We fit out and train patrol crews for forest services, road authorities and pipeline operators, each with its own radio and sensors.
We need a petrol-driven unmanned fixed-wing aircraft that sends live video on long patrols, 40 a year.

1. Take-off mass no more than 22 kg, with a payload of 3.5 kg, cameras and their carrying gear included.
2. Eight hours in the air on one filling with that payload, patrolling at 80 to 110 km/h.
3. Span no more than 3.7 m. It travels in our customers' vans, so nothing may be longer than 1.8 m when it is taken apart. Two people put it together with hand tools.
4. It leaves from our rail catapult, which pushes with up to 10 g. We can cut the catapult's cradle to suit the aircraft.
5. The sites have no runway. It must come down on rough open ground at no more than 5.5 m/s, and fly again with its cameras unharmed.
6. Steady day and thermal pictures at the same time, all round, from the horizon to straight down, with the aircraft banked up to 30 degrees.
7. The engine starts on command with nobody near the propeller. A person beside the aircraft can stop it by hand.
8. If the generator fails in flight, the aircraft still steers, and still lands on command.
9. Stills camera and radio can be changed on the bench with a screwdriver.
10. Outdoor use from -20 to +40 °C.

The maker is a small light-airframe workshop. It cannot lay up fibre laminates, and 40 sets a year do not carry hardened steel moulds.

---

**What 22 kg and eight hours ask for**

I start with the slow end of the speed range. At 80 km/h a weight of 216 N on 1.0 m² of wing needs a lift coefficient of 216 / (0.5 × 1.225 × 22.2² × 1.0) = 0.72. A cambered 12% section gives about 1.3, so there is room for gusts. The wing gets a span of 3,340 mm, a straight centre 600 mm wide, and outer panels that taper from 363 to 218 mm of chord.

For fuel I assume a lift-to-drag ratio of 12. At 25 m/s the drag of 18 N takes 450 W, or 690 W at the shaft with a propeller of 65%. The generator adds about 80 W. At 0.45 kg/kWh that is 0.35 kg an hour, so eight hours take 2.8 kg. The tank takes about 4.5 L, or 3.3 kg. A 40 cm³ four-stroke of 2.6 kW leaves up to (2,600 − 770) W × 0.65 / 216 N = 5.5 m/s for the climb.

**Where it comes apart**

The van decides the joints. A fuselage of 2,110 mm in one piece is too long. So is a wing split in the middle: half the span is 1,670 mm, and its joiner adds 245. I therefore split the fuselage at a conical boom and the wing at both ends of its centre section. The longest piece is then an outer panel with its joiner: 1,330 + 40 + 245 = 1,615 mm. The boom is held by a V-band with one screw, and each panel by one M4 screw across a pin.

A pusher engine would keep the propeller out of the camera's view, but would need two booms round a 406 mm disc. I put the engine in the nose and accept the disc at the edge of the forward picture.

**Coming down without a runway**

A belly landing would meet rough ground at some 16 m/s. I choose a parachute of 10 m² and an air bag under the belly. With a drag coefficient of 1.5 the sink rate is √(2 × 216 / (1.225 × 10 × 1.5)) = 4.8 m/s; a flat canopy with 0.8 would give 6.6, so a cupped one is needed. The blower fills the 60 L bag at 150 L/min, which takes 24 s, so the canopy must open at least 120 m up.

The hatch is a loose lid. A servo swings a lever off it, and a sprung pilot chute throws it clear. Two webbing legs run from bars under the four wing screws and meet over the centre of mass, so the aircraft hangs level.

I allow 2.3 kN for the opening snatch, still to be measured. It goes into two rails of 7075 aluminium between the plywood frames. The front frame takes 640 N from each rail, 79 mm ahead of the front screw. In a rail 12 mm square that would make 640 × 79 / 144 mm³ = 350 MPa at the M6 hole, against a yield of about 500. That is too thin a margin for a load I haven't measured. The rails are therefore 16 mm wide and 12 mm high, which gives 640 × 79 / 240 mm³ = 210 MPa for 0.1 kg more.

The catapult's 2.16 kN goes into the two rear pegs. Their blocks press forward on the rear frame with 1,080 N / 232 mm² = 4.7 MPa on average. The push acts 19 mm below the blocks' middle, and a printed saddle has to carry that 20 N m from each into the belly.

**A wing without laminates**

The skins are ABS sheet, formed over raised tools and routed: 2 mm for the pod, 1 mm for boom and wing, 0.8 mm for the tail. Bare 1 mm ABS would buckle between ribs up to 256 mm apart, so polyurethane foam is poured round plywood ribs in the bonding jig. Printed liners keep it out of the bays for servos, modem and leads.

Bending goes through bought carbon tubes. At 3.8 g an outer panel lifts 320 N, centred 610 mm out, or 195 N m. The 25 × 21 mm joiner then sees 195,000 / 770 mm³ = 253 MPa. Near the rails the moment has grown to about 290 N m, and the centre section's 28 × 25.1 mm tube sees 290,000 / 763 mm³ = 380 MPa. Its order names no bending strength yet; one with a margin above that has to go in. Two aluminium links in each panel hand the moment on to a 20 mm spar.

ABS shrinks by 0.09 mm a metre and degree, and carbon hardly at all. From 20 to -20 °C that is 4.4 mm over the spar's 1.21 m. So the spar is bonded only near the root, and has 6 mm of room at its end.

Each aileron and each half of the elevator has its own thin servo. At 120 km/h and 20 degrees I estimate 0.6 N m at an aileron's hinge. The 28 mm horn and 15 mm arm bring that to 0.32 N m at most at the servo, which is rated at 0.6.

**The camera below the belly**

An all-round view needs the ball under the fuselage, where a landing would crush it. It hangs 125 mm below the belly, so a lift raises it by 140 mm, with the camera facing forward, and its underside ends 15 mm above the belly line. A belt would need a brake. An 8 × 2 screw locks itself: its lead angle is about 5 degrees, and friction holds to more than 8. The motor's 750 rpm, through a 1:1 gear pair, give 25 mm/s, and a rating of 75 N for a load of some 15 N plus friction.

Pan, roll and tilt share one cartridge: a direct-drive motor of 0.12 N m between two 8 × 16 mm bearings. Gears would add backlash to the picture. A 0.5 kg ball that is 5 mm out of balance takes 0.025 N m. The cameras' loom runs through the hollow shafts, and a slip ring lets pan turn without end.

The roll axis leans 45 degrees, so 40 degrees each way would level the picture only to a bank of 27 (sin 40° × sin 45° = sin 27°). Roll therefore turns 50 degrees each way, which reaches 33 and leaves 3 for gusts. The loom twists less there than in the tilt shaft, which turns 110.

**Power and leads**

A starter-generator sits between crankcase and propeller. It gives 0.03 N m/A × 80 A = 2.4 N m. Over one and a half turns that is a good 20 J, against an estimated 10 J for the compression stroke. A stop knob on the pod's back breaks the ignition.

The servos have a regulator on its own lead from the battery, and the parachute latch runs from a separate standby rail. Looms follow the pod's walls through slit clips. The boom, tailplane, centre section and gimbal have screw-locking plugs. The outer panels' plugs mate as the panels slide on. On the power and autopilot boards, plugs of one size but with different pins have different keys, so that no lead goes into the wrong socket.

A timer would trust a fuel burn that isn't tested yet. A sensor in the tank's roof therefore tells the autopilot how much fuel is left, so that it turns home in time.

**How the rest is made, and in what order**

Frames, floors and most ribs are laser-cut plywood. Cowling, hatches, fins and brackets are sintered nylon, which needs no tools. Rings, shafts and joint housings are turned, and the lift's end plates and carriage milled. The tank is rotationally moulded.

The lift goes onto the front frame first. Frames, floors and rails then form a skeleton, which is bonded into the left shell, and the right shell closes it. The tank comes out downwards on its tray with four screws, once bag and blower are off, the battery and the level sensor are unplugged and the hoses are drawn off. The power and autopilot boards are reached through the parachute bay.

**Check against the brief**

- 22 kg: to be tested on the scales. With the cameras and their lift aboard (2.3 kg of payload) I reckon with 18.8 kg dry. That leaves 3.2 kg for fuel, so the tank has to stay 0.1 kg short of full.
- Eight hours with 3.5 kg: missed. The other 1.2 kg of payload has no mount yet and displaces fuel, and the 2.0 kg left last 5.7 hours at 90 km/h. With the cameras alone I expect over nine, to be tested. At 110 km/h the same drag takes 0.42 kg an hour, and 3.2 kg last only 7.7 hours.
- 80 to 110 km/h: to be tested. The centre of mass lies far back, at an estimated 40% of the mean chord. The large tail should put the neutral point near 62%.
- Span, van and hand tools: met, with 3,340 of 3,700 mm, 1,615 of 1,800 mm and three screws. The tailplane stays on the boom.
- Catapult: to be tested at the rear pegs.
- Landing: sink rate and bag to be tested, and whether 15 mm above the belly line keep the ball unharmed.
- Pictures: missed from about 12 degrees of bank. Both cameras send at once; their steadiness is to be tested. Pan is endless, tilt goes from 30 degrees up to 110 down, and roll levels the picture to a bank of 33 (sin 50° × sin 45° = sin 33°). But the low wing, its tip 350 mm above the ball's middle and 1,670 mm out, hides part of the horizon to the side and rear. Straight ahead the propeller's disc stands in the picture from about 6 degrees above the horizon.
- Starting: to be tested warm, and missed cold, as the choke is worked by hand just behind the propeller. Stopping by hand: met, with the knob about 450 mm behind the propeller.
- Generator failure: met. The battery's 133 Wh last about two hours at 60 W, and some 50 minutes even with all six servos stalled (93 W more).
- Changing the stills camera: met, with four screws in its hatch and four in its cradle, which take a hexagon screwdriver. Changing the radio: met, with the same screwdriver, four screws in its lid and two that hold it there. The lid begins 95 mm from the middle, 5 mm clear of the pod. If it lay 45 mm further in, the wing's centre section would have to be unbolted first. The two nuts rest against the radio's case, so they need no spanner. A new radio needs its own heat sink, as the old one's is glued on.
- Temperature: to be tested. The modem's 12 W through 3 K/W make 76 °C on a 40 °C day. The battery's capacity at -20 °C is to be measured. Rain can follow the scoop's air to the boards, which need a sealing coat.
- Forty a year: met without hardened moulds, but the workshop's hours for 40 sets are to be worked out.
- No laminates: missed at the tailplane's nose, where glass tape is laid in epoxy.

There is also an awkward point: an elevator servo needs an offset driver.

The model that follows has no answer to four points yet, and all four hold up its release:

1. Let a servo work the choke, so that nobody reaches behind the propeller. Its place beside the rubber-mounted engine, its bracket and its lead are to be worked out.
2. Take 18.8 − 2.3 + 3.5 + 3.3 − 22 = 1.3 kg out of the airframe, so that a full tank leaves 0.5 kg beyond eight hours at 90 km/h, and find the 1.2 kg a mount; where is to be worked out. At 110 km/h eight hours take the whole tank, so a larger one is to be worked out too.
3. Ask the buyer whether the low wing may hide that part of the horizon.
4. Close the tailplane's nose without a lay-up, for instance with a bonded ABS strip.

design.py (build123d, millimetres) builds the pieces and their assembly, and ends with product, the parts list, where each made piece names the folder of its shop programs. Its other words: bodies: what moves as one, the first standing still; joins: how the copies of a body hold; joints: a tree, each at 0 in the pose drawn; stops: copies that meet at the end of a range; loops: pins that close a linkage; couples: gears, screws, belts and cables; cables: drawn only; order: each copy with the way it comes from, and how far; show: about six seconds of the product at work; carries: the load of its use; yearly: how many are made in a year; spec: the ratings, loads, sizes and flows of such a product; drives: what moves each axis; tools: tool points with their payload; balances: it walks, flies, swims or balances; unit: two parts of one bought reducer or screw. Part 1 of 7:

FILE: design.py
"""X runs from the tail cap to the spinner's tip, the right wing points to -y, and z = 0 is the underside of the camera ball."""
from bisect import bisect
from collections import namedtuple
from functools import cache
from math import asin, atan2, cos, degrees, hypot, pi, radians, sin, tan

from build123d import *


LENGTH, SPAN = 2110, 3340
GLUE, SEAM, SPLIT = 0.15, 0.5, 0.09  # bond line; gap round covers; half of the bond line between two formed halves
CLEAR = {2: 2.4, 2.2: 2.5, 2.5: 2.9, 2.9: 3.2, 3: 3.4, 4: 4.5, 5: 5.5, 6: 6.6}  # clearance holes
PITCH = {2: 0.4, 2.5: 0.45, 3: 0.5, 4: 0.7, 5: 0.8, 6: 1, 8: 1.25}
PILOT, INSERT_D = {2.2: 1.7, 2.9: 2.2}, 4  # pilot holes of tapping screws; hole for an M3 insert

# ---------------------------------------------------------------- Fuselage
# Station, belly, back, half width, height of the widest line, fullness above and below it, depth of the side ledge.
HULL_ROWS = [
    (0, 272, 308, 18, 290, 2, 2, 0), (234, 257, 329, 36, 293, 2, 2, 0), (442, 241, 339, 49, 290, 2, 2, 0), (591, 227, 345, 59, 286, 2, 2, 0),
    (740, 209, 351, 71, 280, 2, 2, 0), (787, 203, 353, 75, 278, 2, 2, 0), (829, 196, 355, 79, 275, 2, 2, 0), (859, 187, 356, 82, 271, 2.1, 2.1, 0),
    (888, 175, 357, 84, 266, 2.2, 2.2, 0), (918, 162, 358, 86, 260, 2.3, 2.3, 0), (948, 151, 359, 87, 255, 2.4, 2.4, 1), (978, 142, 360, 88, 251, 2.5, 2.6, 3),
    (1037, 132, 361, 89, 246, 2.7, 3, 5), (1097, 127, 362, 90, 244, 2.9, 3.3, 6), (1140, 125, 362, 90, 244, 3, 3.5, 7), (1190, 125, 363, 90, 244, 3.7, 3.5, 7),
    (1250, 125, 370, 90, 244, 3.7, 3.5, 7), (1400, 125, 374, 90, 244, 3.7, 3.5, 7), (1525, 125, 378, 90, 244, 3.7, 3.5, 7), (1575, 125, 369, 90, 244, 3.3, 3.5, 7),
    (1625, 125, 363, 90, 244, 3, 3.5, 7), (1805, 125, 363, 90, 244, 3, 3.5, 7), (1850, 126, 363, 89, 245, 3, 3.4, 6), (1900, 130, 363, 86, 248, 2.9, 3.2, 4),
    (1960, 138, 360, 79, 258, 2.6, 3, 0), (1990, 144, 357, 72, 268, 2.4, 3, 0), (2020, 156, 351, 63, 279, 2.2, 3, 0), (2040, 172, 346, 56, 286, 2.1, 3, 0),
    (2075, 205, 337, 45, 294, 2, 3, 0)]
LEDGE_Z, SECTION_STEPS = (234, 270), 22
HULL_DRAFT = 0.03  # back and belly fall away from the seam by this much for each unit of fullness
POD_WALL, BOOM_WALL = 2, 1
BOOM_END, JOINT_X, JOINT_Z, JOINT_LEAN, COWL_X = 20, 787, 278, 2.7, 1805
BAND_D, BAND_W, RING_FLANGE_D, RING_NECK_D, RING_FLANGE_T, RING_BORE, RING_PILOT_D, RING_L = 151, 10, 148.4, 143, 4.2, 130, 134, 17
POD_SPIGOT_D, BOOM_SPIGOT_D, RING_DOWEL_R, RING_DOWEL_HOLE, RING_FLANK, BAND_T = (146.4, 148.4), (146.3, 144), 69, 2.6, 20, 0.8
BAND_SCREW_R, BRIDGE_PLUG_R, RING_LIP, RING_WEB = 81, 50, BAND_W / 2 + 0.4, 7
KEEL_X, KEEL_BAYS, KEEL_EDGE = (250, 740), 5, 9
LEAD_D, LEAD_THREAD, LEAD_SOCKET_L, LEAD_PLUG_L, TAIL_SOCKET_AT = 15, (12, 8), 14, 16, (128, 0, 285)  # M12 circular connectors
# Openings as seen from the side: x, z, corner radius.
CAMERA_NOTCH = [(1617, 110), (1626, 148, 9), (1764, 148, 9), (1794, 110)]
CHUTE_NOTCH = [(1014, 385), (1014, 332, 9), (1182, 332, 9), (1182, 385)]
STILLS_NOTCH = [(976, 105), (976, 160, 9), (1156, 138, 9), (1156, 105)]
CUSHION_NOTCH = [(1240, 105), (1240, 154, 9), (1558, 154, 9), (1558, 105)]  # the tank passes it
RIM_T, RIM_LAP, EDGE_LAND = 2, 8, 1
CHUTE_WINDOW, LINER_WALL, LINER_FOOT, LINER_SCREWS = ((1017, 1179), 60), 1.2, 2, [(1027, 0), (1169, 0)]  # ends and half width of the bay
TONGUE_Y, TONGUE_W, TONGUE_LAP, BRIDLE_W, HATCH_TURN, HATCH_THROW = 28, 14, 4, 18, 15, 150
STILLS_SCREWS, STILLS_X, STILLS_WINDOW_D = [(992, 150), (1144, 133)], 1070, 44
DOOR_MAGNETS, DOOR_MAGNET_D, DOOR_MAGNET_Z = [(x, y) for x in (1247, 1551) for y in (-18, 18)], 6, 131
DOOR_RIVETS, DOOR_SIDE_RIVET, FUEL_VENT_AT = [(1535, 4), (1552, 4)], (1266, 132), (1592, 127.5)
VENTS = {-1: [(1078, 321.5, 3), (1014, 292.5, 3), (1078, 235, 3), (1132.5, 197, 2), (1690, 271.5, 2)], 1: [(1110, 267.5, 2), (1035, 267.5, 2)]}  # in each flank: x, z, diameter
SCOOP_AT, SCOOP_D, SCOOP_L, SCOOP_HOLE = (1205, 187), 9, 17, 5
METER_AT, METER_BEZEL, METER_BODY, METER_TAB = (1164, 198), (48, 26), (42, 20), (2, 12)
FLANK_SEAM, FLANK_SEAM_SIZE = ((1553, 212), (1572, 156)), (1, 0.4)  # on the right flank: its ends; its width and depth
SOCKET_AT, FLAP_EAR = (1626, 298), (13, 18)
KNOB_AT, FILLER_AT, CHOKE_AT, LATCH_AT = (1622, 18), (1640, -18), (1865, 0), (986, -26)
LATCH_PLATE, LATCH_SCREWS, LATCH_SERVO_Z, LATCH_REACH, LATCH_OPEN = (-37, 24), [(-33, -5.5), (-33, 5.5), (17, 0)], -6, 38, 80
LEVER_T, LEVER_SEAT, LEVER_RING, LEVER_EYE = 5, 5, (34, 12, 10), (20, 8.6, 3)  # the seat of its screw; place and diameter of its ring and of its small hole
LEVER_FOOT, LEVER_WAY = 11.6, 13.4  # the fork that straddles the servo's hub, and the hole that it turns in
ANTENNA_X, ANTENNA_Z, ANTENNA_PLATE, ANTENNA_SCREWS, DOME_D, DOME_H, DOME_SCREW_Y = 1746, 365, (116, 70, 4), (34, 24), 64, 17, 18
BACKING_Z, ANTENNA_LEAD_Y = 350, 8
CLIPS = {-1: [(1042, 312), (1038, 223.5), (1705, 273), (1225, 132)], 1: [(1127, 260), (1052, 262), (1225, 132), (1592, 127.5)]}
TOP_BOLT, COWL_SCREW_X, COWL_SCREW_Z = (1799, 334), 1813, {-1: (310, 171), 1: (310, 229, 171)}
FRONT_PEG, REAR_PEG, PEG_SEAT, PEG_BLOCK, PEG_BORE_X, PEG_BLOCK_NOSE, PEG_THREAD_L = (1817, 48), (1186, 26), -4, 16, 25, 9, 14
PEG_FLANGE_D, PEG_BREAK = 24, 0.4  # the chamfer on both rims of a peg's flange

FIREWALL_X, FRONT_FRAME_X, REAR_FRAME_X, BAY_FRAME_X = 1786, 1560, 1211, 940
FRAME_T, LIGHT_FRAME_T, PLY_T, TANK_FLOOR_Z, CHUTE_FLOOR_Z = 6, 4, 3, 182, 233
LOOM_D, LOW_WAY, HIGH_WAY, FIREWALL_WAY, REAR_WAY, METER_WAY, BAY_WAY, RISER = 16, (76, 205), (59, 322), (64, 232), (69, 256), (-66, 214), (-60, 223), (1231, 66)  # ways of the looms
RAIL, RAIL_W, RAIL_Y, RAIL_Z, RAIL_X, WING_BOLTS = 12, 16, 24, -30, (-345, 14), (-70, -270)
BRIDLE_BAR, BRIDLE_BAR_R, BAR_SEAT_Z, WING_SLEEVE, BOLT_RIB_T, POST_D = (16, 62, 10), 3, (36, 4), (12, 7), 20, 17
TANK_X, TANK_Z, TANK_HALF, TANK_R, TANK_WALL, TANK_ROOM = (1269, 1541), (185, 323), 71, 14, 3, 4  # 4.6 L; the room round it takes its 2% of swelling in petrol
TANK_WAIST, STRAP_X, STRAP, STRAP_BAR, STRAP_SLOT, BUCKLE_Y = (2, 29, 6), (1312, 1498), (25, 1.2), 10, 5, (-50, -34)  # a waist's depth, width and ramp; the webbing's section
TANK_TRAY_SCREWS, TANK_TRAY_EAR, FLOOR_NUT_D, FLOOR_TENON = [(x, y) for x in (1254, 1551) for y in (-63, 63)], (5.5, 46), 5.5, (52, 72)
TANK_PORTS, TANK_PORT_D, CLUNK = [(-47, 215), (-50, 276), (-50, 298)], (20, 10, 10), (15, 22)  # feed, filler, vent
LEVEL_AT, LEVEL_L = (1465, 42), 131  # the level sensor's place in the tank's roof, and its reach
VENT_PIPE, VENT_PIPE_Z, VENT_PIPE_BEND, VENT_PIPE_LEG = (2.8, 0.3), (-4, -22), (17, 12), 65  # tube and wall; its start and corner from the tank's face; angle and radius; the rising leg
CHUTE_X, PILOT_CHUTE_D, RELEASE_AT, RELEASE_SIZE = sum(CHUTE_WINDOW[0]) / 2, 76, (1158, 0, 336), (20, 64)
BRIDLE_APEX, BRIDLE_POCKET, BRIDLE_FOLD = (1408, 0, 820), ((1136, 1180), 252), 11  # under the canopy the legs meet plumb over the centre of mass; their stowage's ends and floor
CUSHION_X, CUSHION_SIZE, STRIP_Y, STRIP_SCREW_X = 1347, (150, 90, 40), 49.5, 55
BLOWER_X, BLOWER_SIZE, BLOWER_SCREWS = 1243, (45, 38), [(10, -38), (10, 38)]
BATTERY_X, BATTERY_SIZE, STILLS_SIZE, CRADLE_T, CRADLE_EAR, BATTERY_PLUG = 1483, (112, 76, 38), (113, 65, 38), 2, 7, (16, 8, 16)
TRAY_Z, TRAY_SIZE, TRAY_DAMPERS, TRAY_PILLAR_L, BOARD_Z, BOARD_LIFT = 254, (114, 132), (50, 52), 30, (221, 287), 3
MAIN_BOARD, PAYLOAD_BOARD, PAYLOAD_BOARD_Z, BOARD_T, BOARD_EDGE = (80, 60), (72, 104), 246, 1.6, 4
POWER_PLUGS = {"battery": (33, 7), "generator": (33, -7), "starter": (23, -25), "service": (8, -25), "blower": (-22, -25), "payload": (-35, -9), "meter": (-35, 10), "ignition": (-25, 25),
               "autopilot": (-4, 23), "stop": (20, 25)}
AUTOPILOT_PLUGS = {"power": (-4, -23), "servo supply": (13, -24.5), "stills": (25, -25), "throttle": (35, -13), "latch": (35, -2), "antenna": (32, 8), "head": (35, 16.5), "left wing": (20, 25), "modem": (0, 25), "right wing": (-20, 25),
                   "payload": (-35, 14), "tail": (-35, 0), "shutter": (-35, -14), "compass": (-24, -25)}
PAYLOAD_PLUGS = {"feed": (-36, -4), "link": (-36, 22), "motor": (18, 52), "switch": (-20, 52), "slip ring": (36, -8), "pan": (36, 8), "level": (0, 52)}
UNITS = {"Ignition unit": (50, 36, 22), "Generator controller": (62, 44, 24), "Tracker": (70, 45, 18), "Compass": (26, 22, 9), "Modem": (84, 52, 14), "Servo regulator": (50, 30, 16)}
UNIT_EAR, IGNITION_AT, CONTROLLER_AT, TRACKER_AT, COMPASS_AT = 5, (-28, 198), (26, 200), (0, 215), (0, 335)
REGULATOR_AT, REGULATOR_WAY = (1170, 58), (68, 204)

# ---------------------------------------------------------------- Wing and tail
# Aerofoils in per cent of the chord, upper and lower face, at stations that grow with the square of their number.
CAMBERED = ((0, 1.27, 3.15, 5, 6.63, 7.99, 8.84, 9.16, 8.94, 8, 6.24, 3.61, 0), (0, -1.17, -2.19, -2.73, -2.97, -3.02, -2.81, -2.48, -2.09, -1.65, -1.15, -0.6, 0))
HALF_THICKNESS = (0, 1.19, 2.29, 3.26, 4.04, 4.64, 4.96, 4.98, 4.68, 4, 2.96, 1.58, 0)
SYMMETRIC = (HALF_THICKNESS, tuple(-h for h in HALF_THICKNESS))
# A panel is measured on the inside of its skin; hinge is a share of the chord; servo lies ahead of the hinge line, and in the wing below it.
# gaps: at the root and tip of a control surface, which outgrows its plywood spar by 0.05 mm a metre and degree.
Panel = namedtuple("Panel", "foil span root tip sweep wall hinge flap horn servo tube pin spar gaps")
OUTER = Panel(CAMBERED, 1330, 363, 218, 60, 1, 0.8, (180, 1000), 28, (60, -8), 6, 3, (-128, 7.2, 20), (1.5, 1.5))
CENTRE = OUTER._replace(span=299, tip=OUTER.root, sweep=0)
TAIL = Panel(SYMMETRIC, 465, 207, 183, 24, 0.8, 0.785, (46, 445), 18, (55, 0), 4, 2, (-68, 0, 10), (0.5, 1.2))
WING_NOSE, INCIDENCE, DIHEDRAL, PANEL_Y, TAIL_NOSE = (1552, 0, 384), 3, 1.5, 300, (243, 0, 320)
AILERON_SERVO_THROW, ELEVATOR_SERVO_THROW = 42, 31  # these turn the ailerons 20 degrees each way, and the elevators 25
JOINER, JOINER_D, JOINER_L, SLEEVE_D, PANEL_PIN, PANEL_PIN_D, PANEL_PIN_L, WING_PLUG = (-95, 14), 25, 245, 28, (-262, 8), 10, (26, 124), (-172, 12)
WING_RIBS, TAIL_RIBS, CENTRE_RIB_Y, END_RIB_T, TIP_RIB_Y = (123, 244, 500, 750, 1200), (61, 180, 320), 210, 26, 1320
RIB_HOLES, TAIL_RIB_HOLES, BOLT_RIB_HOLE, LOCK_Y, LOCK_SEAT_Z, DRIVER_WAY = (0.13, 0.46, 0.57, 0.66), (0.15, 0.43, 0.53), 0.09, 286, 15, 7
SPAR_L, SPAR_LINK_Y, SPAR_LINK_T, SPAR_LINK_WALL, SPAR_CREEP = 1210, (12, 239), 6, 3, 6  # skins and ribs slide on the carbon tubes as they warm and cool
FOAM_FREE, CENTRE_FOAM_FREE, SOCKET_PITCH = (-160, 20), ((-230, -128), 22), 20  # the lined bays of servos, modem and leads: where they end, and their roof
LINER_WEBS, LINER_LAP, LINER_BRIDGE, LINER_CHEEK_X, PROBE_WAY = (45, 83), 8, (4, 12), -284, (44, 13)  # webs hang a liner's roof from the skin; a bridge's section and half length
BAY_LEAD_AT, BAY_LEAD_D, CENTRE_WAYS, CENTRE_WAY_D, COAX_HOLE = (-174, 8), 16, [(x, 7) for x in (-145, -175, -205)], 22, 3  # ways through the ribs, inside the liners
TIP_ROWS, TIP_SCREWS = [(0.3, 1, 1), (14, 0.995, 0.96), (27, 0.975, 0.8), (36, 0.94, 0.52), (40, 0.9, 0.2)], [(-82, 2), (-136, 10)]
TIP_SEAM_X, TIP_SEAM = -139, (1, 0.5)
PROBE_Y, PROBE_D, PROBE_X, MODEM_AT = 112, 9, (-42, 52), (-180, 149)
AERIAL_AT, AERIAL_SIZE, AERIAL_SWEEP = (-166, 560), (8, 100), 45  # swept back so far, the two dipoles stand square to each other, and each fills the other's null
MODEM_DUCT, DUCT_WALL, MODEM_FAN, MODEM_FAN_X, SINK_X, SINK_FINS = (43, 20.3, 10.5), 2.5, (40, 10, 26), 22, (-33, 1), 13  # the duct's inside; the fan's side, height and inlet
LID_SLOT, LID_INLETS, LID_OUTLETS = 4, [(-9, 8), (-3, 11), (3, 11), (9, 8)], [(-41, 17), (-35.5, 17)]  # place and half length
MODEM_LID, MODEM_LID_SCREWS, TAIL_HATCH = (54, 38), (40, 33), ((-131.5, -75.5), 38)  # half sizes of the lid; the elevator servos' opening
SERVO_HATCH, COVER_SCREW_EDGE = ((32, 104), (-50, -7)), 5
STAY_Y, STAY_T, STAY_PLAY, STAY_RIB_T = 410, 4, 0.25, 12.5  # the stay is the middle hinge of an aileron, and alone sets its place along the span
NOSE_TAPE, NOSE_TAPE_T = 0.06, 0.3  # the share of each face that the tape on the tail's nose covers
TAIL_SCREWS, TAIL_SEAT, TAIL_FOOT, TAIL_LEAD, TAIL_SPAR, SADDLE_X = (-53, -125), 12, (6, 15), (-77, 12), 463, (104, 206)
FIN_Z, FIN_ROOT, FIN_TIP, FIN_T, FIN_WALL, FIN_SCREWS, FIN_RIB_T = (308, 585), (35, 220), (37, 159), 8, 0.8, (98, 185), 12
SERVO_BODY, SERVO_EARS, SERVO_EAR_Z, ARM_Z, ARM_L, LINK_T = (-22.5, 7.5, 5, 35), (-26.5, 11.5), -3.5, 3, 15, 2
LINK_EYE, LINK_HOLE = 6, 3.1
SPLINE_D, SPLINE_TEETH, SPLINE_Z, HUB_Z, HUB_FLATS, HUB_BOSS_D = (5, 4.5), 25, (0.8, 4), (1, 5), 7, 11  # the thin servos' 25-tooth 5 mm spline

# ---------------------------------------------------------------- Power unit
THRUST_Z, NOSE_X, NOSE_D, CHIN, INLET = 294, 2068, 82, ((2032, 173), (2045, 249)), ((-28, 28), (184, 242))
NOSE_HOLE_D, GRILLE, GRILLE_SLOTS, GRILLE_SCREWS = 50, (31, (3, 77)), 8, [(0, 6.5), (0, 73.5)]  # the grille's half width, and its ends up the chin
FLUTE, FLUTE_R = ((1998, 324, -0.3), (2066, 313, 2.5)), 14  # on the right of the nose: x, z and depth at its ends
SHIELD_X, SHIELD_Z = (1823, 1996), (160, 244)
ENGINE_OPENING = [(1840, 224), (1852, 254), (1886, 267), (1930, 256), (1958, 222), (1932, 194), (1890, 184), (1853, 194)]
MUFFLER_OPENING = [(1827, 201), (1834, 221), (1892, 226), (1957, 220), (1982, 201), (1957, 183), (1892, 178), (1834, 180)]
BULKHEAD_T, PILLAR_D, PILLAR_L, PILLAR_THREAD_L, BUSH_D, BUSH_L, MOUNT_T, SPACER_D, SPACER_L = 4, 14, 34, 14, 26, 8, 4, 10, 54
BUSH_BORE, BUSH_NECK_D, SNUBBER = 10, 16, (25, 2)
SUPPORTS, BULKHEAD_BOLTS, ENGINE_BOLT = [(0, 48), (-46, -26), (46, -26)], [(-36, 30), (36, 30), (-20, -32), (20, -32)], 22
ENGINE_X = FIREWALL_X + FRAME_T + BULKHEAD_T + PILLAR_L + BUSH_L + MOUNT_T + SPACER_L
CYLINDER_X, ENGINE_NOSE, PORT_Z, MUFFLER_Y, HEAD_Z = 47, (77, 138, 26), -92, 51, -108  # from the engine's back face
OUTLET_X, OUTLET_LEAN, OUTLET_THREAD, TAIL_PIPE_END, NOSE_FLAT = -28, 22, (14, 22), 57, 12  # along the pipe from the muffler's axis
THROTTLE_X, THROTTLE_Y, THROTTLE_Z, THROTTLE_SERVO_Z, THROTTLE_THROW, BRACKET_SCREWS = -30, -19, -82, -44, 37.5, (0, 10)
STATOR_X, STATOR_D, STATOR_BORE, MAGNET_D, BELL_D, BELL_X = (120, 134), 58, 32, 66, 72, (118, 140, 144, 174)
CARRIER_D, BELL_BORE, BELL_KEY, BELL_VENT_D, BELL_VENT_PCD = 40, 10, (3, 6.4), 10, 48
PROP_D, PROP_HUB, PROP_POSE, SPINNER_D = 406, (36, 16), 144, (32, 22)
DRIVE_PIN, DRIVE_PINS, PROP_WASHER, SHAFT_END = (4, 12), [(0, -11), (0, 11)], (24, 2), 18
SPINNER_ROOMS, SPINNER_THREAD, SPINNER_KEY = ((25, 2.5), (16, 11.6)), (20, 22), (3, 7)  # for washer and nut; the hole for a hook spanner
BLADE_ROWS = [(12, 20, 35, 10), (38, 23, 36, 8), (65, 31, 33, 5), (100, 33, 25, 4), (142, 27, 19, 3), (182, 17, 15, 2), (PROP_D / 2, 7, 13, 1)]  # radius, chord, angle, thickness
SHUTTER_AT, SHUTTER_PITCH, SHUTTER_H, SHUTTER_CRANK, SHUTTER_SCREWS, CAM_FACE, DUCT_MOUTH = (104, 0, -53), 30, 62, 11, ((2, -26), (12, -26)), 88, 26

# ---------------------------------------------------------------- Camera lift and gimbal
LIFT_X, LIFT_TRAVEL, LIFT_PLATE, LIFT_PLATE_T, LIFT_FOOT_Z, GUIDE_Y, GUIDE_D, SEAT_DEPTH = 1598, 140, ((-20, 14), 51), 10, 146, 42, 8, 4
LIFT_SEAT, NUT_WAY, MOTOR_WAY, FLAG_HOLE = (9, 7), 10.4, 17.5, 2.1  # a 684 bearing's seat and shoulder; ways through the carriage
STOP_T, CARRIAGE_PLATE_T, CARRIAGE, CARRIAGE_H, BUSH_OD, LEAD = 3, 4, (12, 50, 10), 26, 12, 2
CARRIAGE_Z = LIFT_FOOT_Z + LIFT_PLATE_T + STOP_T + CARRIAGE_PLATE_T
LIFT_HEAD_Z = CARRIAGE_Z + CARRIAGE_H + LIFT_TRAVEL + STOP_T
CARRIAGE_SCREWS, NUT_SCREW_X, FLAG_Y, SWITCH_SCREW_X, MOTOR_SCREW_X = [(-8, -29), (8, -29), (-8.5, 13), (8.5, 13)], 8, -20, 9, 5.5
GEAR_MODULE, GEAR_TEETH, GEAR_W, GEAR_BACKLASH, GEAR_BORE, GEAR_HUB = 0.8, 30, 4, 0.06, 4, (12, 6)
MOTOR_Y, GUIDE_L = GEAR_MODULE * GEAR_TEETH, LIFT_HEAD_Z - LIFT_FOOT_Z - LIFT_PLATE_T + 2 * SEAT_DEPTH
DAMPER_D, DAMPER_L, CAMERA_DAMPERS, GIMBAL_PLATE, WALL_T = 12, 12, (42, 38), ((-78, 60), 48), 3
GIMBAL_SOCKET, SOCKET_POST_W, SOCKET_POST_SCREWS = (-68, -6, 21), 20, (-26, 0)  # all the gimbal's leads part at one plug on its plate
PAN_X, BALL_R, BALL_FLAT, BALL_WALL, DISC_D, ROLL_SLOPE = 1712, 54, 40, 2, 72, 45
HUB_D, PAN_HUB_Z, ROLL_FACE, ROLL_END, TILT_FACE, YOKE_R, YOKE_W, YOKE_T = 40, (116, 138), 60, 95, 52, 55, 22, 4
WINDOW_X, WINDOW_D, HOOD_X, HOOD_Z, HOOD_D, CARRIER_Z, CARRIER, ZOOM_SCREWS, THERMAL_SCREWS = 53, 36, 39, -38, 24, -27, (32, 25), (-27, -16), (-2, 10)
CARRIER_T, CARRIER_SCREW_X, CARRIER_SEAT_Y, CARRIER_THREAD_L = 4, 18, 35, 7  # two screws from each half of the ball go into the carrier's edges
BALL_SCREWS, YOKE_LOOM, ROLL_THROW, TILT_RANGE = [(-21, 24), (19, 25), (-11, -31)], (7.5, 4.5), 50, (-30, 110)
ROLL_LUG_R, ROLL_LUG_HALF, ROLL_LUG_Z, ROLL_LUG_PLAY, ROLL_STOP = (12.4, 17), 20, 2.6, 0.4, ROLL_THROW + 4  # the roll's hard stop: a lug on the pan arm runs in a rebate of the yoke's hub
ARM_ROOF_W, ARM_ROOF_R = 10, 24  # the roof of the pan arm's cable way: its width, and its top from the roll axis
LOOM_GROOVE, LOOM_FLOOR, LOOM_WINDOW_Z = 2.4, 1.2, 13  # in the yoke: the groove's width, the wall behind it, and the top of its window
# One cartridge serves pan, roll and tilt; z = 0 is its output face
FLANGE_D, FLANGE_T, FLANGE_PCD, SPIGOT_D, SPIGOT_H, SHAFT_D, SHAFT_BORE, SHAFT_L = 22, 4, 16.5, 10, 1.5, 8, 5, 28
CASE_D, CASE_FACE, CASE_END, CASE_PCD, COIL_D, COIL_Z, ROTOR_D, CAP_Z = 36, -4.5, -24, 29, 33, (-18.5, -10.5), 20.4, (-25.5, -19.5)
ENCODER_Z, ENCODER_D, ENCODER_SCREW_R, ENCODER_T, LEAD_HOLE_D, SLIP_Z = -29.5, 35, 13.5, 1, 4, (-52, -36)


# ---------------------------------------------------------------- Features used throughout
CUT, ADD, KEEP = Mode.SUBTRACT, Mode.ADD, Mode.INTERSECT
HERE = Location()
ALONG_X, SIDE = Location(Plane.YZ), Location(Plane.XZ)  # sketched as (y, z) and as (x, z)
TO_LEFT, DOWN, ABOUT = Rot(-90, 0, 0), Rot(180, 0, 0), Rot(0, 0, 180)
SIDES = (-1, 1)


def block(x, y, z, mode=ADD, at=HERE, r=0):
    """A box between pairs of limits; r rounds its upright corners."""
    (x0, x1), (y0, y1), (z0, z1) = sorted(x), sorted(y), sorted(z)
    box = Solid.make_box(x1 - x0, y1 - y0, z1 - z0, Plane((x0, y0, z0)))
    add(at * (box.fillet(r, box.edges().filter_by(Axis.Z)) if r else box), mode=mode)


def rod(d, z, mode=ADD, at=HERE, spots=((0, 0),)):
    """Round bosses or holes along z between two heights."""
    add([at * Solid.make_cylinder(d / 2, abs(z[1] - z[0]), Plane((x, y, min(z)))) for x, y in spots], mode=mode)


def turned(profile, mode=ADD, at=HERE):
    """A body of revolution about z from (diameter, z) corners."""
    add(at * Solid.revolve(Face(Wire.make_polygon([(d / 2, 0, z) for d, z in profile])), 360, Axis.Z), mode=mode)


def outline(corners):
    """A flat face from (x, y) or (x, y, corner radius)."""
    face = Face(Wire.make_polygon([c[:2] for c in corners]))
    for x, y, r in (c for c in corners if len(c) > 2):
        face = face.fillet_2d(r, [face.vertices().sort_by_distance((x, y, 0))[0]])
    return face


def prism(face, z, mode=ADD, at=HERE):
    """A flat face, or its corners, extruded between two heights."""
    face = face if isinstance(face, Face) else outline(face)
    add(at * Solid.extrude(Pos(0, 0, min(z)) * face, (0, 0, abs(z[1] - z[0]))), mode=mode)


def oblong(a, b, width):
    """A slot-shaped face from centre a to centre b."""
    a, b = Vector(a), Vector(b)
    u = (b - a).normalized() * (width / 2)
    v = Vector(-u.Y, u.X)
    return Face(Wire([Edge.make_line(a - v, b - v), Edge.make_three_point_arc(b - v, b + u, b + v), Edge.make_line(b + v, a + v), Edge.make_three_point_arc(a + v, a - u, a - v)]))


def sector(radii, half):
    """A face that is part of a ring, so many degrees to each side of -x."""
    spot = lambda r, angle: Vector(-r, 0).rotate(Axis.Z, angle)
    arcs = [Edge.make_three_point_arc(spot(r, -half), spot(r, 0), spot(r, half)) for r in radii]
    return Face(Wire([*arcs, *(Edge.make_line(spot(radii[0], angle), spot(radii[1], angle)) for angle in (-half, half))]))


def circle_of(count, pcd, start=0):
    return [(pcd / 2 * cos(radians(start + 360 * k / count)), pcd / 2 * sin(radians(start + 360 * k / count))) for k in range(count)]


def corners_of(x, y):
    return [(a, b) for a in x for b in y]


def hexagon(flats):
    return circle_of(6, flats / cos(pi / 6))


def symmetric(corners):
    return corners + [(-x, *rest) for x, *rest in corners[::-1]]


def both(v):
    return (-v, v)


def curve(points, ends=None):
    """A spline with even parameters, so that lofts through such curves stay light."""
    return Edge.make_spline(points, ends, parameters=list(range(len(points))), scale=False)


def sunk(d, depth, at, spots=((0, 0),)):
    """Countersunk clearance holes, down from z = 0."""
    for x, y in spots:
        turned([(0, 1), (2.24 * d, 1), (2.24 * d, 0), (CLEAR[d], (CLEAR[d] - 2.24 * d) / 2), (CLEAR[d], -depth), (0, -depth)], CUT, at * Pos(x, y))


def blind_thread(d, depth, at, spots=((0, 0),)):
    """Tapped holes along z, and their core holes, which run two pitches further."""
    rod(d, (0, depth), CUT, at, spots)
    rod(d - PITCH[d], (0, depth + 2 * PITCH[d]), CUT, at, spots)


def frame(origin, x_dir, z_dir):
    return Location(Plane(origin, x_dir=x_dir, z_dir=z_dir))


def point(at, x=0, y=0, z=0):
    return (at * Pos(x, y, z)).position


def way(at, x=0, y=0, z=1):
    return point(at, x, y, z) - at.position


def opposite(at):
    """The same place on the other side of the aircraft, for a piece that is symmetric about its own x-z plane."""
    return frame(*[(v.X, -v.Y, v.Z) for v in (at.position, way(at, 1, 0, 0), way(at))])


def pair(at):
    """Right and left place, from the left one."""
    return [opposite(at), at]


def flat_pair(at, thickness):
    """Right and left place of a flat piece, which is turned over."""
    return [opposite(at) * Pos(0, 0, thickness) * DOWN, at]


def spread(at, spots, z=0, turn=HERE):
    return [at * Pos(x, y, z) * turn for x, y in spots]


def row_at(rows, x):
    """The row of a table at x, on a curve that passes through all rows and never overshoots."""
    k = min(max(bisect([r[0] for r in rows], x) - 1, 0), len(rows) - 2)
    rate = lambda i: [(v - u) / (rows[i + 1][0] - rows[i][0]) for u, v in zip(rows[i], rows[i + 1])]
    slope = lambda i: [2 * p * q / (p + q) if p * q > 0 else 0 for p, q in zip(rate(max(i - 1, 0)), rate(min(i, len(rows) - 2)))]
    h = rows[k + 1][0] - rows[k][0]
    t = (x - rows[k][0]) / h
    return [(1 + 2 * t) * (1 - t) ** 2 * a + t * (1 - t) ** 2 * h * p + t * t * (3 - 2 * t) * b + t * t * (t - 1) * h * q
            for a, b, p, q in zip(rows[k], rows[k + 1], slope(k), slope(k + 1))]


# ---------------------------------------------------------------- The fuselage's skin
def skin_point(x, turn):
    """The left skin at station x; turn runs from 0 at the back to 1 at the belly."""
    _, low, high, half, mid, n_top, n_low, ledge = row_at(HULL_ROWS, x)
    s, c = sin(pi * turn), cos(pi * turn)
    height, n = (high - mid, n_top) if c > 0 else (mid - low, n_low)
    r = (abs(s) ** n + abs(c) ** n) ** (-1 / n)
    z = mid + (height - HULL_DRAFT * (n - 2) * half * r * s) * r * c
    f = min(max((z - LEDGE_Z[0]) / (LEDGE_Z[1] - LEDGE_Z[0]), 0), 1)
    return Vector(x, (half - ledge * f * f * (3 - 2 * f)) * r * s, z)


def skin_normal(x, turn):
    return (skin_point(x + 4, turn) - skin_point(x - 4, turn)).cross(skin_point(x, turn + 0.005) - skin_point(x, turn - 0.005)).normalized()


def inner_point(x, turn, inset):
    n = skin_normal(x, turn)
    return skin_point(x, turn) - Vector(0, n.Y, n.Z) * (inset / (1 - n.X ** 2))


def turn_where(test, low=0.0, high=1.0):
    for _ in range(20):
        low, high = ((low + high) / 2, high) if test((low + high) / 2) else (low, (low + high) / 2)
    return low


def on_skin(x, turn, side, square=False):
    """A place on the skin: z points out, x forward; square: z lies in the cross section."""
    n = skin_normal(x, turn)
    n = Vector(0, n.Y, n.Z).normalized() if square else n
    return pair(frame(skin_point(x, turn), Vector(1, 0, 0) - n * n.X, n))[side > 0]


def on_flank(x, z, side):
    return on_skin(x, turn_where(lambda t: skin_point(x, t).Z > z), side)


def on_back(x, y):
    return on_skin(x, turn_where(lambda t: skin_point(x, t).Y < abs(y), 0, 0.4), -1 if y < 0 else 1)


def on_belly(x, y):
    return on_skin(x, turn_where(lambda t: skin_point(x, t).Y > abs(y), 0.6, 1), -1 if y < 0 else 1, True)


def skin_edge(x, inset, side):
    """Half of the section at x, from the back to the belly."""
    spots = [inner_point(x, k / SECTION_STEPS, inset) for k in range(SECTION_STEPS + 1)]
    spots = [Vector(x, side * p.Y if 0 < k < SECTION_STEPS else 0, p.Z) for k, p in enumerate(spots)]
    top, low = skin_normal(x, 0), skin_normal(x, 1)
    return curve(spots, [Vector(0, side * top.Z, -top.Y) * (spots[1] - spots[0]).length, Vector(0, side * low.Z, -low.Y) * (spots[-1] - spots[-2]).length])


def skin_wire(x, inset, side=0):
    """The section at x: whole, or one side closed by a line."""
    edge = skin_edge(x, inset, side or 1)
    return Wire([edge, Edge.make_line(edge @ 1, edge @ 0) if side else skin_edge(x, inset, -1)])


def stations(x0, x1, step=20):
    """Both ends and the even stations between them, which all lofts share."""
    return [x0, *(x for x in range(0, LENGTH, step) if x0 + step / 3 < x < x1 - step / 3), x1]


@cache
def hull(x0, x1, inset=0, side=0):
    """The fuselage between two stations as a solid, inset from the skin."""
    return Solid.make_loft([skin_wire(x, inset, side) for x in stations(x0, x1)])


def layer(x0, x1, outer, inner, side=0):
    """Adds the wall between two insets."""
    add(hull(x0, x1, outer, side))
    add(hull(x0 - 4, x1 + 4, inner), mode=CUT)


def cross_section(x, thickness, inset=POD_WALL + GLUE):
    """The outline of a frame, as a face in (y, z)."""
    faces = [Face(ALONG_X.inverse() * Pos(-at, 0, 0) * skin_wire(at, inset)) for at in (x, x + thickness)]
    return min(faces, key=lambda f: f.area)


def floor_plan(x0, x1, z, thickness):
    """The outline of a floor between two frames."""
    half = lambda x: min(inner_point(x, turn_where(lambda t: inner_point(x, t, POD_WALL + GLUE).Z > h), POD_WALL + GLUE).Y for h in (z, z + thickness))
    left, right = (curve([(x, s * half(x)) for x in stations(x0, x1, 40)]) for s in SIDES)
    return Face(Wire([left, Edge.make_line(left @ 1, right @ 1), right.reversed(), Edge.make_line(right @ 0, left @ 0)]))


def grown(notch, by):
    """An opening's outline, larger all round."""
    (x0, out), (_, z0, r), (x1, z1, _), _ = notch
    up = by if z0 > out else -by
    return [(x0 - by, out), (x0 - by, z0 + up, r + by), (x1 + by, z1 + up, r + by), (x1 + by, out)]


# ---------------------------------------------------------------- Aerofoils, panels and control surfaces
def chord_at(panel, y):
    """Nose and chord of a panel at y."""
    return -panel.sweep * y / panel.span, panel.root + (panel.tip - panel.root) * y / panel.span


def foil_points(panel, y, side, out):
    """The upper (1) or lower (-1) face from nose to tail, moved outward from the inside of the skin."""
    (nose, chord), heights = chord_at(panel, y), panel.foil[side < 0]
    last = len(heights) - 1
    spots = [Vector(nose - chord * (k / last) ** 2, y, chord * h / 100) for k, h in enumerate(heights)]
    runs = [Vector(0, 0, side), *(b - a for a, b in zip(spots, spots[2:])), spots[-1] - spots[-2]]
    return [p + Vector(run.Z, 0, -run.X).normalized() * (side * out) for p, run in zip(spots, runs)]


def foil_edge(spots, up):
    """One face of an aerofoil; it leaves the nose along up."""
    return curve(spots, [up * ((spots[1] - spots[0]).dot(up) * 0.9), (spots[-1] - spots[-2]) * 1.5 - (spots[-2] - spots[-3]) * 0.5])


def skin_section(panel, y, side):
    inner, outer, up = foil_points(panel, y, side, 0), foil_points(panel, y, side, panel.wall), Vector(0, 0, 1)
    tail = inner[-1] - Vector(panel.wall, 0, 0)
    crown = inner[-1] + (outer[-1] + tail - inner[-1] * 2).normalized() * panel.wall
    return Wire([foil_edge(outer, up), Edge.make_three_point_arc(outer[-1], crown, tail), Edge.make_line(tail, inner[-1]),
                 foil_edge(inner, up).reversed(), Edge.make_line(inner[0], outer[0])])


def rib_frame(y):
    """A rib's place on a left panel: x forward, y up, z inboard from its outer face."""
    return Pos(0, y, 0) * SIDE


def rib_face(panel, at, out=-GLUE, end=0.94):
    """The section of a panel in the plane of at, up to a share of its chord."""
    back, faces = at.inverse(), []
    for side in SIDES:
        lines = zip(*([point(back, *p) for p in foil_points(panel, y, side, out)] for y in (0, panel.span)))
        spots = [a + (b - a) * (a.Z / (a.Z - b.Z)) for a, b in lines]
        edge = foil_edge([Vector(p.X, p.Y) for p in spots], Vector(0, 1, 0))
        faces.append(edge.trim(0, end) if end < 1 else edge)
    return Face(Wire([faces[0], Edge.make_line(faces[0] @ 1, faces[1] @ 1), faces[1].reversed()]))


def foil_heights(panel, y, share):
    """Lower and upper inside height at a share of the chord."""
    rows = [(k / (len(panel.foil[0]) - 1), low, high) for k, (high, low) in enumerate(zip(*panel.foil))]
    return [h * chord_at(panel, y)[1] / 100 for h in row_at(rows, share ** 0.5)[1:]]


def mid_point(panel, y, share):
    nose, chord = chord_at(panel, y)
    return Vector(nose - share * chord, y, sum(foil_heights(panel, y, share)) / 2)


Flap = namedtuple("Flap", "at length chords radii")


@cache
def flap(panel):
    """A control surface: its hinge frame (x forward, y outboard along the hinge), length, and inside chord and nose radius at both ends."""
    ends, tails = ([mid_point(panel, y, share) for y in panel.flap] for share in (panel.hinge, 1))
    along = (ends[1] - ends[0]).normalized()
    up = (ends[0] - tails[0]).cross(along).normalized()
    at, length = frame(ends[0], along.cross(up), up), round((ends[1] - ends[0]).length)
    a, b = (point(at.inverse(), *p) for p in tails)
    chords = [-(a.X + (b.X - a.X) * (y - a.Y) / (b.Y - a.Y)) for y in (0, length)]
    low, high = foil_heights(panel, 0, panel.hinge)
    return Flap(at, length, chords, [c * (high - low) / 2 / (panel.root * (1 - panel.hinge)) * 0.98 for c in chords])


def flap_size(panel, y):
    f = flap(panel)
    return [a + (b - a) * y / f.length for a, b in (f.chords, f.radii)]


def flap_edges(panel, y, side, out):
    """The round nose and the straight face of a control surface, and the round tail if out is not 0."""
    c, r = flap_size(panel, y)
    slope = asin(r / c)
    ray = lambda a, size: Vector(size * cos(a), 0, side * size * sin(a))
    hinge, tail, top = Vector(0, y, 0), Vector(-c, y, 0), pi / 2 + slope
    edges = [Edge.make_three_point_arc(*(hinge + ray(a, r + out) for a in (0, top / 2, top))), Edge.make_line(hinge + ray(top, r + out), tail + ray(top, out))]
    return edges + [Edge.make_three_point_arc(*(tail + ray(a, out) for a in (top, (top + pi) / 2, pi)))] if out else edges


def in_plan(panel, corners):
    """Corners in a control surface's frame, as seen from above the panel."""
    return [(*tuple(point(flap(panel).at, x, y))[:2], *r) for x, y, *r in corners]


def flap_cutout(panel, slot=False):
    """The gap in a skin for the control surface; slot: with the way for horn, pushrod and servo arm."""
    f, r = flap(panel), 1.6
    nose, far = [0.6 * (radius + panel.wall) for radius in f.radii], -f.chords[0] - 12
    width = panel.gaps[0] + 7.5
    root = [(panel.servo[0] + 19, 0, r), (panel.servo[0] + 19, width, r), (nose[0], width)] if slot else [(nose[0], 0, r)]
    return in_plan(panel, [(far, 0), *root, (nose[1], f.length, r), (far, f.length)])


def cove_x(panel):
    """The back of the rear spar, ahead of the hinge line."""
    return round(flap(panel).radii[0] + panel.wall + 1.5)


# ---------------------------------------------------------------- Where things stand
def across(x):
    """A plate that stands across the fuselage, its back face at x."""
    return Pos(x, 0, 0) * ALONG_X


def servo_screws(at, from_above=False):
    """Through the servo's ears: from the case's far end, or from the side of its shaft."""
    return spread(at, [(x, 0) for x in SERVO_EARS], *((SERVO_EAR_Z,) if from_above else (SERVO_EAR_Z - 2, DOWN)))


def unit_screws(name):
    return [(s * (UNITS[name][0] / 2 + UNIT_EAR), 0) for s in SIDES]


def cradle_screws(size):
    return corners_of(both(size[0] / 2 - 20), both(size[1] / 2 + CRADLE_EAR))


def board_screws(size):
    return corners_of(both(size[0] / 2 - BOARD_EDGE), both(size[1] / 2 - BOARD_EDGE))


def seen_from(at, places):
    """Where the axes of some places pierce the x-y plane of at."""
    local = [at.inverse() * p for p in places]
    return [tuple(p.position - way(p) * (p.position.Z / way(p).Z))[:2] for p in local]


# Fuselage
JOINT = Location((JOINT_X, 0, JOINT_Z), (0, 90 + JOINT_LEAN, 0))  # z forward, x down
BAND_SCREW = JOINT * Pos(-BAND_SCREW_R, -10, 0) * SIDE
FIREWALL, FRONT_FRAME, REAR_FRAME, BAY_FRAME = (across(x) for x in (FIREWALL_X, FRONT_FRAME_X, REAR_FRAME_X, BAY_FRAME_X))
LATCH = on_back(*LATCH_AT)
LATCH_SERVO = LATCH * Pos(0, 0, LATCH_SERVO_Z)
TONGUES = [on_back(CHUTE_WINDOW[0][1], y) for y in both(TONGUE_Y)]
HATCH_EDGE = Pos(on_back(CHUTE_NOTCH[-1][0], 0).position) * TO_LEFT
LINER, RELEASE, REGULATOR = Pos(0, 0, CHUTE_FLOOR_Z + LIGHT_FRAME_T), Pos(*RELEASE_AT) * TO_LEFT, Pos(*REGULATOR_AT, CHUTE_FLOOR_Z) * DOWN
KNOB, FILLER, CHOKE, SOCKET = on_back(*KNOB_AT) * Pos(0, 0, 0.15), on_back(*FILLER_AT), on_back(*CHOKE_AT), on_flank(*SOCKET_AT, -1)
METER = Pos(METER_AT[0], on_flank(METER_AT[0], METER_AT[1] + METER_BEZEL[1] / 2, -1).position.Y - 0.1, METER_AT[1]) * SIDE
ANTENNA, ANTENNA_SPOTS = Pos(ANTENNA_X, 0, ANTENNA_Z), corners_of(both(ANTENNA_SCREWS[0]), both(ANTENNA_SCREWS[1]))
SCOOP, FUEL_VENT = on_flank(*SCOOP_AT, 1), on_flank(*FUEL_VENT_AT, -1)
CLIP_PLACES = {s: [on_flank(x, z, s) for x, z in CLIPS[s]] for s in SIDES}
TOP_BOLTS = [on_flank(*TOP_BOLT, s) for s in SIDES]
COWL_SCREWS = [*(on_flank(COWL_SCREW_X, z, s) for s in SIDES for z in COWL_SCREW_Z[s]), on_back(COWL_SCREW_X, 0)]
CHIN_FACE = frame((CHIN[0][0], 0, CHIN[0][1]), (0, 1, 0), (CHIN[1][1] - CHIN[0][1], 0, CHIN[0][0] - CHIN[1][0]))
HATCH_SCREWS = [on_flank(x, z, s) for x, z in STILLS_SCREWS for s in SIDES]
STILLS_WINDOW = Pos(STILLS_X, 0, skin_point(STILLS_X - STILLS_WINDOW_D / 2, 1).Z + 3)
PEGS = [*pair(on_belly(*FRONT_PEG)), *pair(on_belly(*REAR_PEG) * ABOUT)]
PEG_BOLTS = [at * Pos(-PEG_BORE_X - FRAME_T, 0, PEG_SEAT - PEG_BLOCK / 2) * Rot(0, -90, 0) for at in PEGS]
UNDER_TANK, STILLS = Pos(0, 0, TANK_FLOOR_Z - FRAME_T) * DOWN, Pos(STILLS_X, 0, CHUTE_FLOOR_Z) * DOWN
BATTERY, CUSHION, BLOWER = UNDER_TANK * Pos(BATTERY_X, 0), UNDER_TANK * Pos(CUSHION_X, 0), Pos(BLOWER_X, 0, TANK_FLOOR_Z) * DOWN
PORTS, CLUNK_AT = spread(across(TANK_X[1]), TANK_PORTS), Pos(sum(TANK_X) / 2, 0, TANK_Z[0] + TANK_WALL + 0.1 + CLUNK[0] / 2) * ALONG_X
LEVEL = Pos(*LEVEL_AT, TANK_Z[1])
BATTERY_SOCKET = BATTERY * Pos(0, -BATTERY_SIZE[1] / 2, 16) * SIDE
STRIPS = spread(CUSHION, [(0, y) for y in both(STRIP_Y)], 1)
TRAY = REAR_FRAME * Pos(0, TRAY_Z, FRAME_T + TRAY_PILLAR_L + DAMPER_L)  # its boards face the rear frame's windows, and come out through the parachute bay
TRAY_SPOTS = corners_of(both(TRAY_DAMPERS[0]), both(TRAY_DAMPERS[1]))
BOARDS = [*(TRAY * Pos(0, z - TRAY_Z, -BOARD_LIFT) * DOWN for z in BOARD_Z), FRONT_FRAME * Pos(0, PAYLOAD_BOARD_Z, FRAME_T + BOARD_LIFT)]
BOARD_HOLES = [at for board, size in zip(BOARDS, (MAIN_BOARD, MAIN_BOARD, PAYLOAD_BOARD)) for at in spread(board, board_screws(size))]

UNIT_PLACES = {"Ignition unit": FIREWALL * Pos(*IGNITION_AT, FRAME_T) * Rot(0, 0, 90), "Generator controller": FIREWALL * Pos(*CONTROLLER_AT, FRAME_T) * Rot(0, 0, 90),
               "Tracker": BAY_FRAME * Pos(*TRACKER_AT) * DOWN, "Compass": BAY_FRAME * Pos(*COMPASS_AT) * DOWN}
UNIT_SCREWS = {name: spread(at, unit_screws(name), 2) for name, at in UNIT_PLACES.items()}

# Wing and tail
WING, TAILPLANE = Location(WING_NOSE, (0, -INCIDENCE, 0)), Pos(*TAIL_NOSE)
PANEL = WING * Location((0, PANEL_Y, 0), (DIHEDRAL, 0, 0))
PANELS, RAILS = pair(PANEL), spread(WING, [(0, y) for y in both(RAIL_Y)], RAIL_Z)
JOINER_AT, PIN_AT, PLUG_AT = (WING * Pos(x, PANEL_Y, z) * TO_LEFT for x, z in (JOINER, PANEL_PIN, WING_PLUG))
PROBE = PANELS[0] * Pos(chord_at(OUTER, PROBE_Y)[0], -PROBE_Y, 0) * Rot(0, 90 + INCIDENCE, 0)
LOWER_SLOPE = degrees(atan2(CAMBERED[1][-2], 100 - 100 * (11 / 12) ** 2))  # of the wing's flat underside
CENTRE_FLOOR = WING * Pos(-CENTRE.root, 0, GLUE) * Rot(0, -LOWER_SLOPE, 0) * Pos(CENTRE.root, 0)
MODEM, SOCKET_PLATE = CENTRE_FLOOR * Pos(*MODEM_AT) * Rot(0, 0, 90), CENTRE_FLOOR * Pos(WING_PLUG[0], 0)
MODEM_SEAT, MODEM_FAN_AT = MODEM * Pos(0, 0, MODEM_DUCT[2]), MODEM * Pos(MODEM_FAN_X, 0)
SOCKET_SPOTS = [(k * SOCKET_PITCH, 0) for k in (-1, 0, 1)]  # right wing, left wing, modem
LEAD_SOCKETS = [JOINT * Pos(BRIDGE_PLUG_R, 0), frame(TAIL_SOCKET_AT, (0, 1, 0), (-1, 0, 0)), *spread(SOCKET_PLATE, SOCKET_SPOTS, -CENTRE.wall)]  # z runs into the socket
BRIDLE_BARS, BAR_HOLES = [WING * Pos(x, 0, z) for x, z in zip(WING_BOLTS, BAR_SEAT_Z)], [(0, y) for y in both(RAIL_Y)]
FLAT_RUN, FLAT_SPAN = Rot(0, -LOWER_SLOPE, 0), mid_point(OUTER, OUTER.span, 1) - mid_point(OUTER, 0, 1)
UNDERSIDE = frame(mid_point(OUTER, 0, 1), way(FLAT_RUN, 1, 0, 0), way(FLAT_RUN, 1, 0, 0).cross(FLAT_SPAN))  # the flat inside of a panel's lower skin
HATCH_ENDS = [Vector(spot) for spot in seen_from(UNDERSIDE, [Pos(point(flap(OUTER).at, x, sum(SERVO_HATCH[1]) / 2)) for x in SERVO_HATCH[0]])]
SERVO_COVER = UNDERSIDE * frame((HATCH_ENDS[0] + HATCH_ENDS[1]) / 2, HATCH_ENDS[1] - HATCH_ENDS[0], (0, 0, -1)) * Pos(0, 0, -GLUE)
SERVO_COVER_SCREWS = [(x, 0) for x in both((SERVO_HATCH[0][1] - SERVO_HATCH[0][0]) / 2 - COVER_SCREW_EDGE)]
AERIAL = PANEL * UNDERSIDE * Pos(OUTER.root + AERIAL_AT[0], AERIAL_AT[1], AERIAL_SIZE[0] / 2 + GLUE) * Rot(0, 0, AERIAL_SWEEP) * TO_LEFT
HINGES = [PANEL * flap(OUTER).at, TAILPLANE * flap(TAIL).at]
FINS = [Pos(0, s * (TAIL.span + FIN_T / 2), 0) for s in SIDES]
FIN_BOLTS = [at for x in FIN_SCREWS for at in pair(Pos(x, TAIL.span + FIN_T, TAIL_NOSE[2]) * TO_LEFT)]
TAIL_BOLTS = spread(TAILPLANE, [(x, 0) for x in TAIL_SCREWS], TAIL_SEAT)


def servo_frame(panel, toward=(-1, 0, 0)):
    """A flap servo in its hinge's frame: the shaft points outboard, and the arm lies in line with the horn."""
    return frame((panel.servo[0], panel.gaps[0] - ARM_Z, panel.servo[1]), toward, (0, 1, 0))


def servo_rib_t(panel):
    """The rib on whose inner face the servo's ears lie."""
    return ARM_Z - SERVO_EAR_Z - panel.gaps[0]


def horn_frame(panel):
    """The pushrod's pivot on the horn's outer face; x points to the pivot on the servo's arm."""
    return frame((0, panel.gaps[0] + LINK_T, -panel.horn), (panel.servo[0], 0, panel.servo[1] - ARM_L + panel.horn), (0, 1, 0))


def rod_length(panel):
    return hypot(panel.servo[0], panel.servo[1] - ARM_L + panel.horn)


# Power unit
ENGINE = Pos(ENGINE_X, 0, THRUST_Z)
SHAFT = ENGINE * ALONG_X
ROTOR, OUTLET = SHAFT * Rot(0, 0, PROP_POSE), Pos(OUTLET_X, MUFFLER_Y, PORT_Z) * Rot(0, 0, OUTLET_LEAN) * TO_LEFT
PROP_SEAT, HEAD_SENSOR = ROTOR * Pos(0, 0, BELL_X[3] + PROP_HUB[1]), Pos(CYLINDER_X - 28, 0, HEAD_Z) * Rot(0, -90, 0)
MOUNT, BULKHEAD = SHAFT * Pos(0, 0, -SPACER_L - MOUNT_T), FIREWALL * Pos(0, THRUST_Z, FRAME_T)
ENGINE_BOLTS, BELL_VENTS = corners_of(both(ENGINE_BOLT), both(ENGINE_BOLT)), circle_of(6, BELL_VENT_PCD)
THROTTLE, THROTTLE_SERVO = (ENGINE * Pos(THROTTLE_X, THROTTLE_Y, z) * SIDE * ABOUT for z in (THROTTLE_Z, THROTTLE_SERVO_Z))
SHUTTER = ENGINE * Pos(*SHUTTER_AT)
SHUTTER_FLAPS = spread(SHUTTER, [(0, y) for y in both(SHUTTER_PITCH / 2)])
SHUTTER_SERVO = frame(point(SHUTTER_FLAPS[0], z=6), (0, 1, 0), (0, 0, -1))
SHUTTER_PIN, SHUTTER_WALL = circle_of(1, 2 * SHUTTER_CRANK, 135)[0], SHUTTER_PITCH + 3.5

# Lift and gimbal
LIFT, PAN_AXIS, BALL = Pos(LIFT_X, 0, 0), Pos(PAN_X, 0, 0), Pos(PAN_X, 0, BALL_R)
GUIDES, PLATFORM_Z = [(0, y) for y in both(GUIDE_Y)], (LIFT_FOOT_Z + LIFT_PLATE_T / 2, LIFT_HEAD_Z + LIFT_PLATE_T / 2)
HANGER_Z = CARRIAGE_Z - CARRIAGE_PLATE_T - DAMPER_L
HANGERS = corners_of(both(CAMERA_DAMPERS[0]), both(CAMERA_DAMPERS[1]))
YOKE = BALL * Rot(0, -ROLL_SLOPE, 0)  # z along the roll axis, toward its motor
PAN, ROLL, TILT = PAN_AXIS * Pos(0, 0, HANGER_Z + CASE_FACE) * DOWN, YOKE * Pos(0, 0, ROLL_FACE) * DOWN, YOKE * Pos(0, TILT_FACE, 0) * TO_LEFT
CARTRIDGES, IDLER = [PAN, ROLL, TILT], opposite(TILT)
FLANGE_SCREWS, CASE_SCREWS, ENCODER_SCREWS = circle_of(3, FLANGE_PCD, 30), circle_of(3, CASE_PCD, 0), circle_of(2, 2 * ENCODER_SCREW_R)
COVER_SCREWS, POST_SCREWS, GIMBAL_TOP = circle_of(2, 56, 90), [(GIMBAL_SOCKET[0], y) for y in SOCKET_POST_SCREWS], PAN_AXIS * Pos(0, 0, HANGER_Z)
LEAD_SOCKETS += [GIMBAL_TOP * Pos(*GIMBAL_SOCKET) * SIDE]


# ---------------------------------------------------------------- Pod, boom and covers
def wing_seat():
    """The underside of the wing as seen from the side."""
    spots = [point(WING, *p) for p in foil_points(CENTRE, 0, -1, CENTRE.wall + 0.3)]
    edge = foil_edge([Vector(p.X, p.Z) for p in spots], Vector(sin(radians(-INCIDENCE)), cos(radians(INCIDENCE))))
    rise = Vector(0, 30)
    return Face(Wire([edge, *Wire.make_polygon([edge @ 1, edge @ 1 + rise, edge @ 0 + rise, edge @ 0], close=False).edges()]))


def tail_seat():
    """The underside of the tailplane as seen from the side."""
    edge = foil_edge([Vector(p.X + TAIL_NOSE[0], p.Z + TAIL_NOSE[2]) for p in foil_points(TAIL, 0, -1, TAIL.wall + 0.5)], Vector(0, 1))
    rise = Vector(0, 30)
    return Face(Wire([edge, *Wire.make_polygon([edge @ 1, edge @ 1 + rise, edge @ 0 + rise, edge @ 0], close=False).edges()]))


def pod_openings(side):
    """What is routed out of a pod shell, as seen from the side."""
    meter = [(METER_AT[0] + a * METER_BODY[0] / 2, METER_AT[1] + b * METER_BODY[1] / 2, 2) for a, b in ((-1, -1), (1, -1), (1, 1), (-1, 1))]
    return [wing_seat(), *map(outline, [CAMERA_NOTCH, CHUTE_NOTCH, STILLS_NOTCH, CUSHION_NOTCH] + [meter] * (side < 0))]


def pod_holes(side):
    """What is drilled in a pod shell: place on the skin and diameter."""
    upright = lambda x, y: Pos(on_back(x, y).position)
    holes = [(TOP_BOLTS[side > 0], CLEAR[4]), (PEGS[2 + (side > 0)], PEG_BLOCK + 0.5), *((at, CLEAR[2.9]) for at in CLIP_PLACES[side]),
             *((upright(ANTENNA_X + x, y), CLEAR[3]) for x, y in ANTENNA_SPOTS if y * side > 0), *((on_flank(x, z, side), d) for x, z, d in VENTS[side])]
    if side > 0:
        return holes + [(KNOB, 10.2), (SCOOP, SCOOP_HOLE), (upright(ANTENNA_X, ANTENNA_LEAD_Y), 6)]
    return holes + [(FILLER, 10.2), (FUEL_VENT, 5.2), (SOCKET, 16.2), (SOCKET * Pos(*FLAP_EAR), 3.2), (LATCH, LEVER_WAY + 0.6), *((at, CLEAR[2.9]) for at in spread(LATCH, LATCH_SCREWS))]


def flank_seam():
    (width, deep), ((x0, _), (x1, _)) = FLANK_SEAM_SIZE, FLANK_SEAM
    with BuildPart() as groove:
        prism(oblong(*FLANK_SEAM, width), (60, 100), at=SIDE)
        add(hull(x0 - 40, x1 + 40, deep), mode=CUT)
    return groove.part


def pod_shell(side):
    with BuildPart() as shell:
        layer(JOINT_X - 20, COWL_X, 0, POD_WALL, side)
        block(both(200), both(200), (-60, RING_LIP), CUT, JOINT)
        block((0, LENGTH), both(SPLIT), (0, 600), CUT)
        for opening in pod_openings(side):
            prism(opening, both(120), CUT, SIDE)
        for at, d in pod_holes(side):
            rod(d, (-6, 3), CUT, at)
        if side < 0:
            add(flank_seam(), mode=CUT)
    return shell.part


def make_right_pod_shell():
    return pod_shell(-1)


def make_left_pod_shell():
    return pod_shell(1)


def boom_shell(side):
    with BuildPart() as shell:
        layer(BOOM_END + SPLIT, JOINT_X + 20, 0, BOOM_WALL, side)
        block((0, LENGTH), both(SPLIT), (0, 600), CUT)
        block(both(200), both(200), (-RING_LIP, 60), CUT, JOINT)
        prism(tail_seat(), both(60), CUT, SIDE)
    return shell.part


def make_right_boom_shell():
    return boom_shell(-1)


def make_left_boom_shell():
    return boom_shell(1)


def flank(d):
    """A corner on the sloping back of a ring's flange, by which the band wedges the rings together."""
    return d, RING_FLANGE_T - (d - RING_NECK_D) / 2 * tan(radians(RING_FLANK))
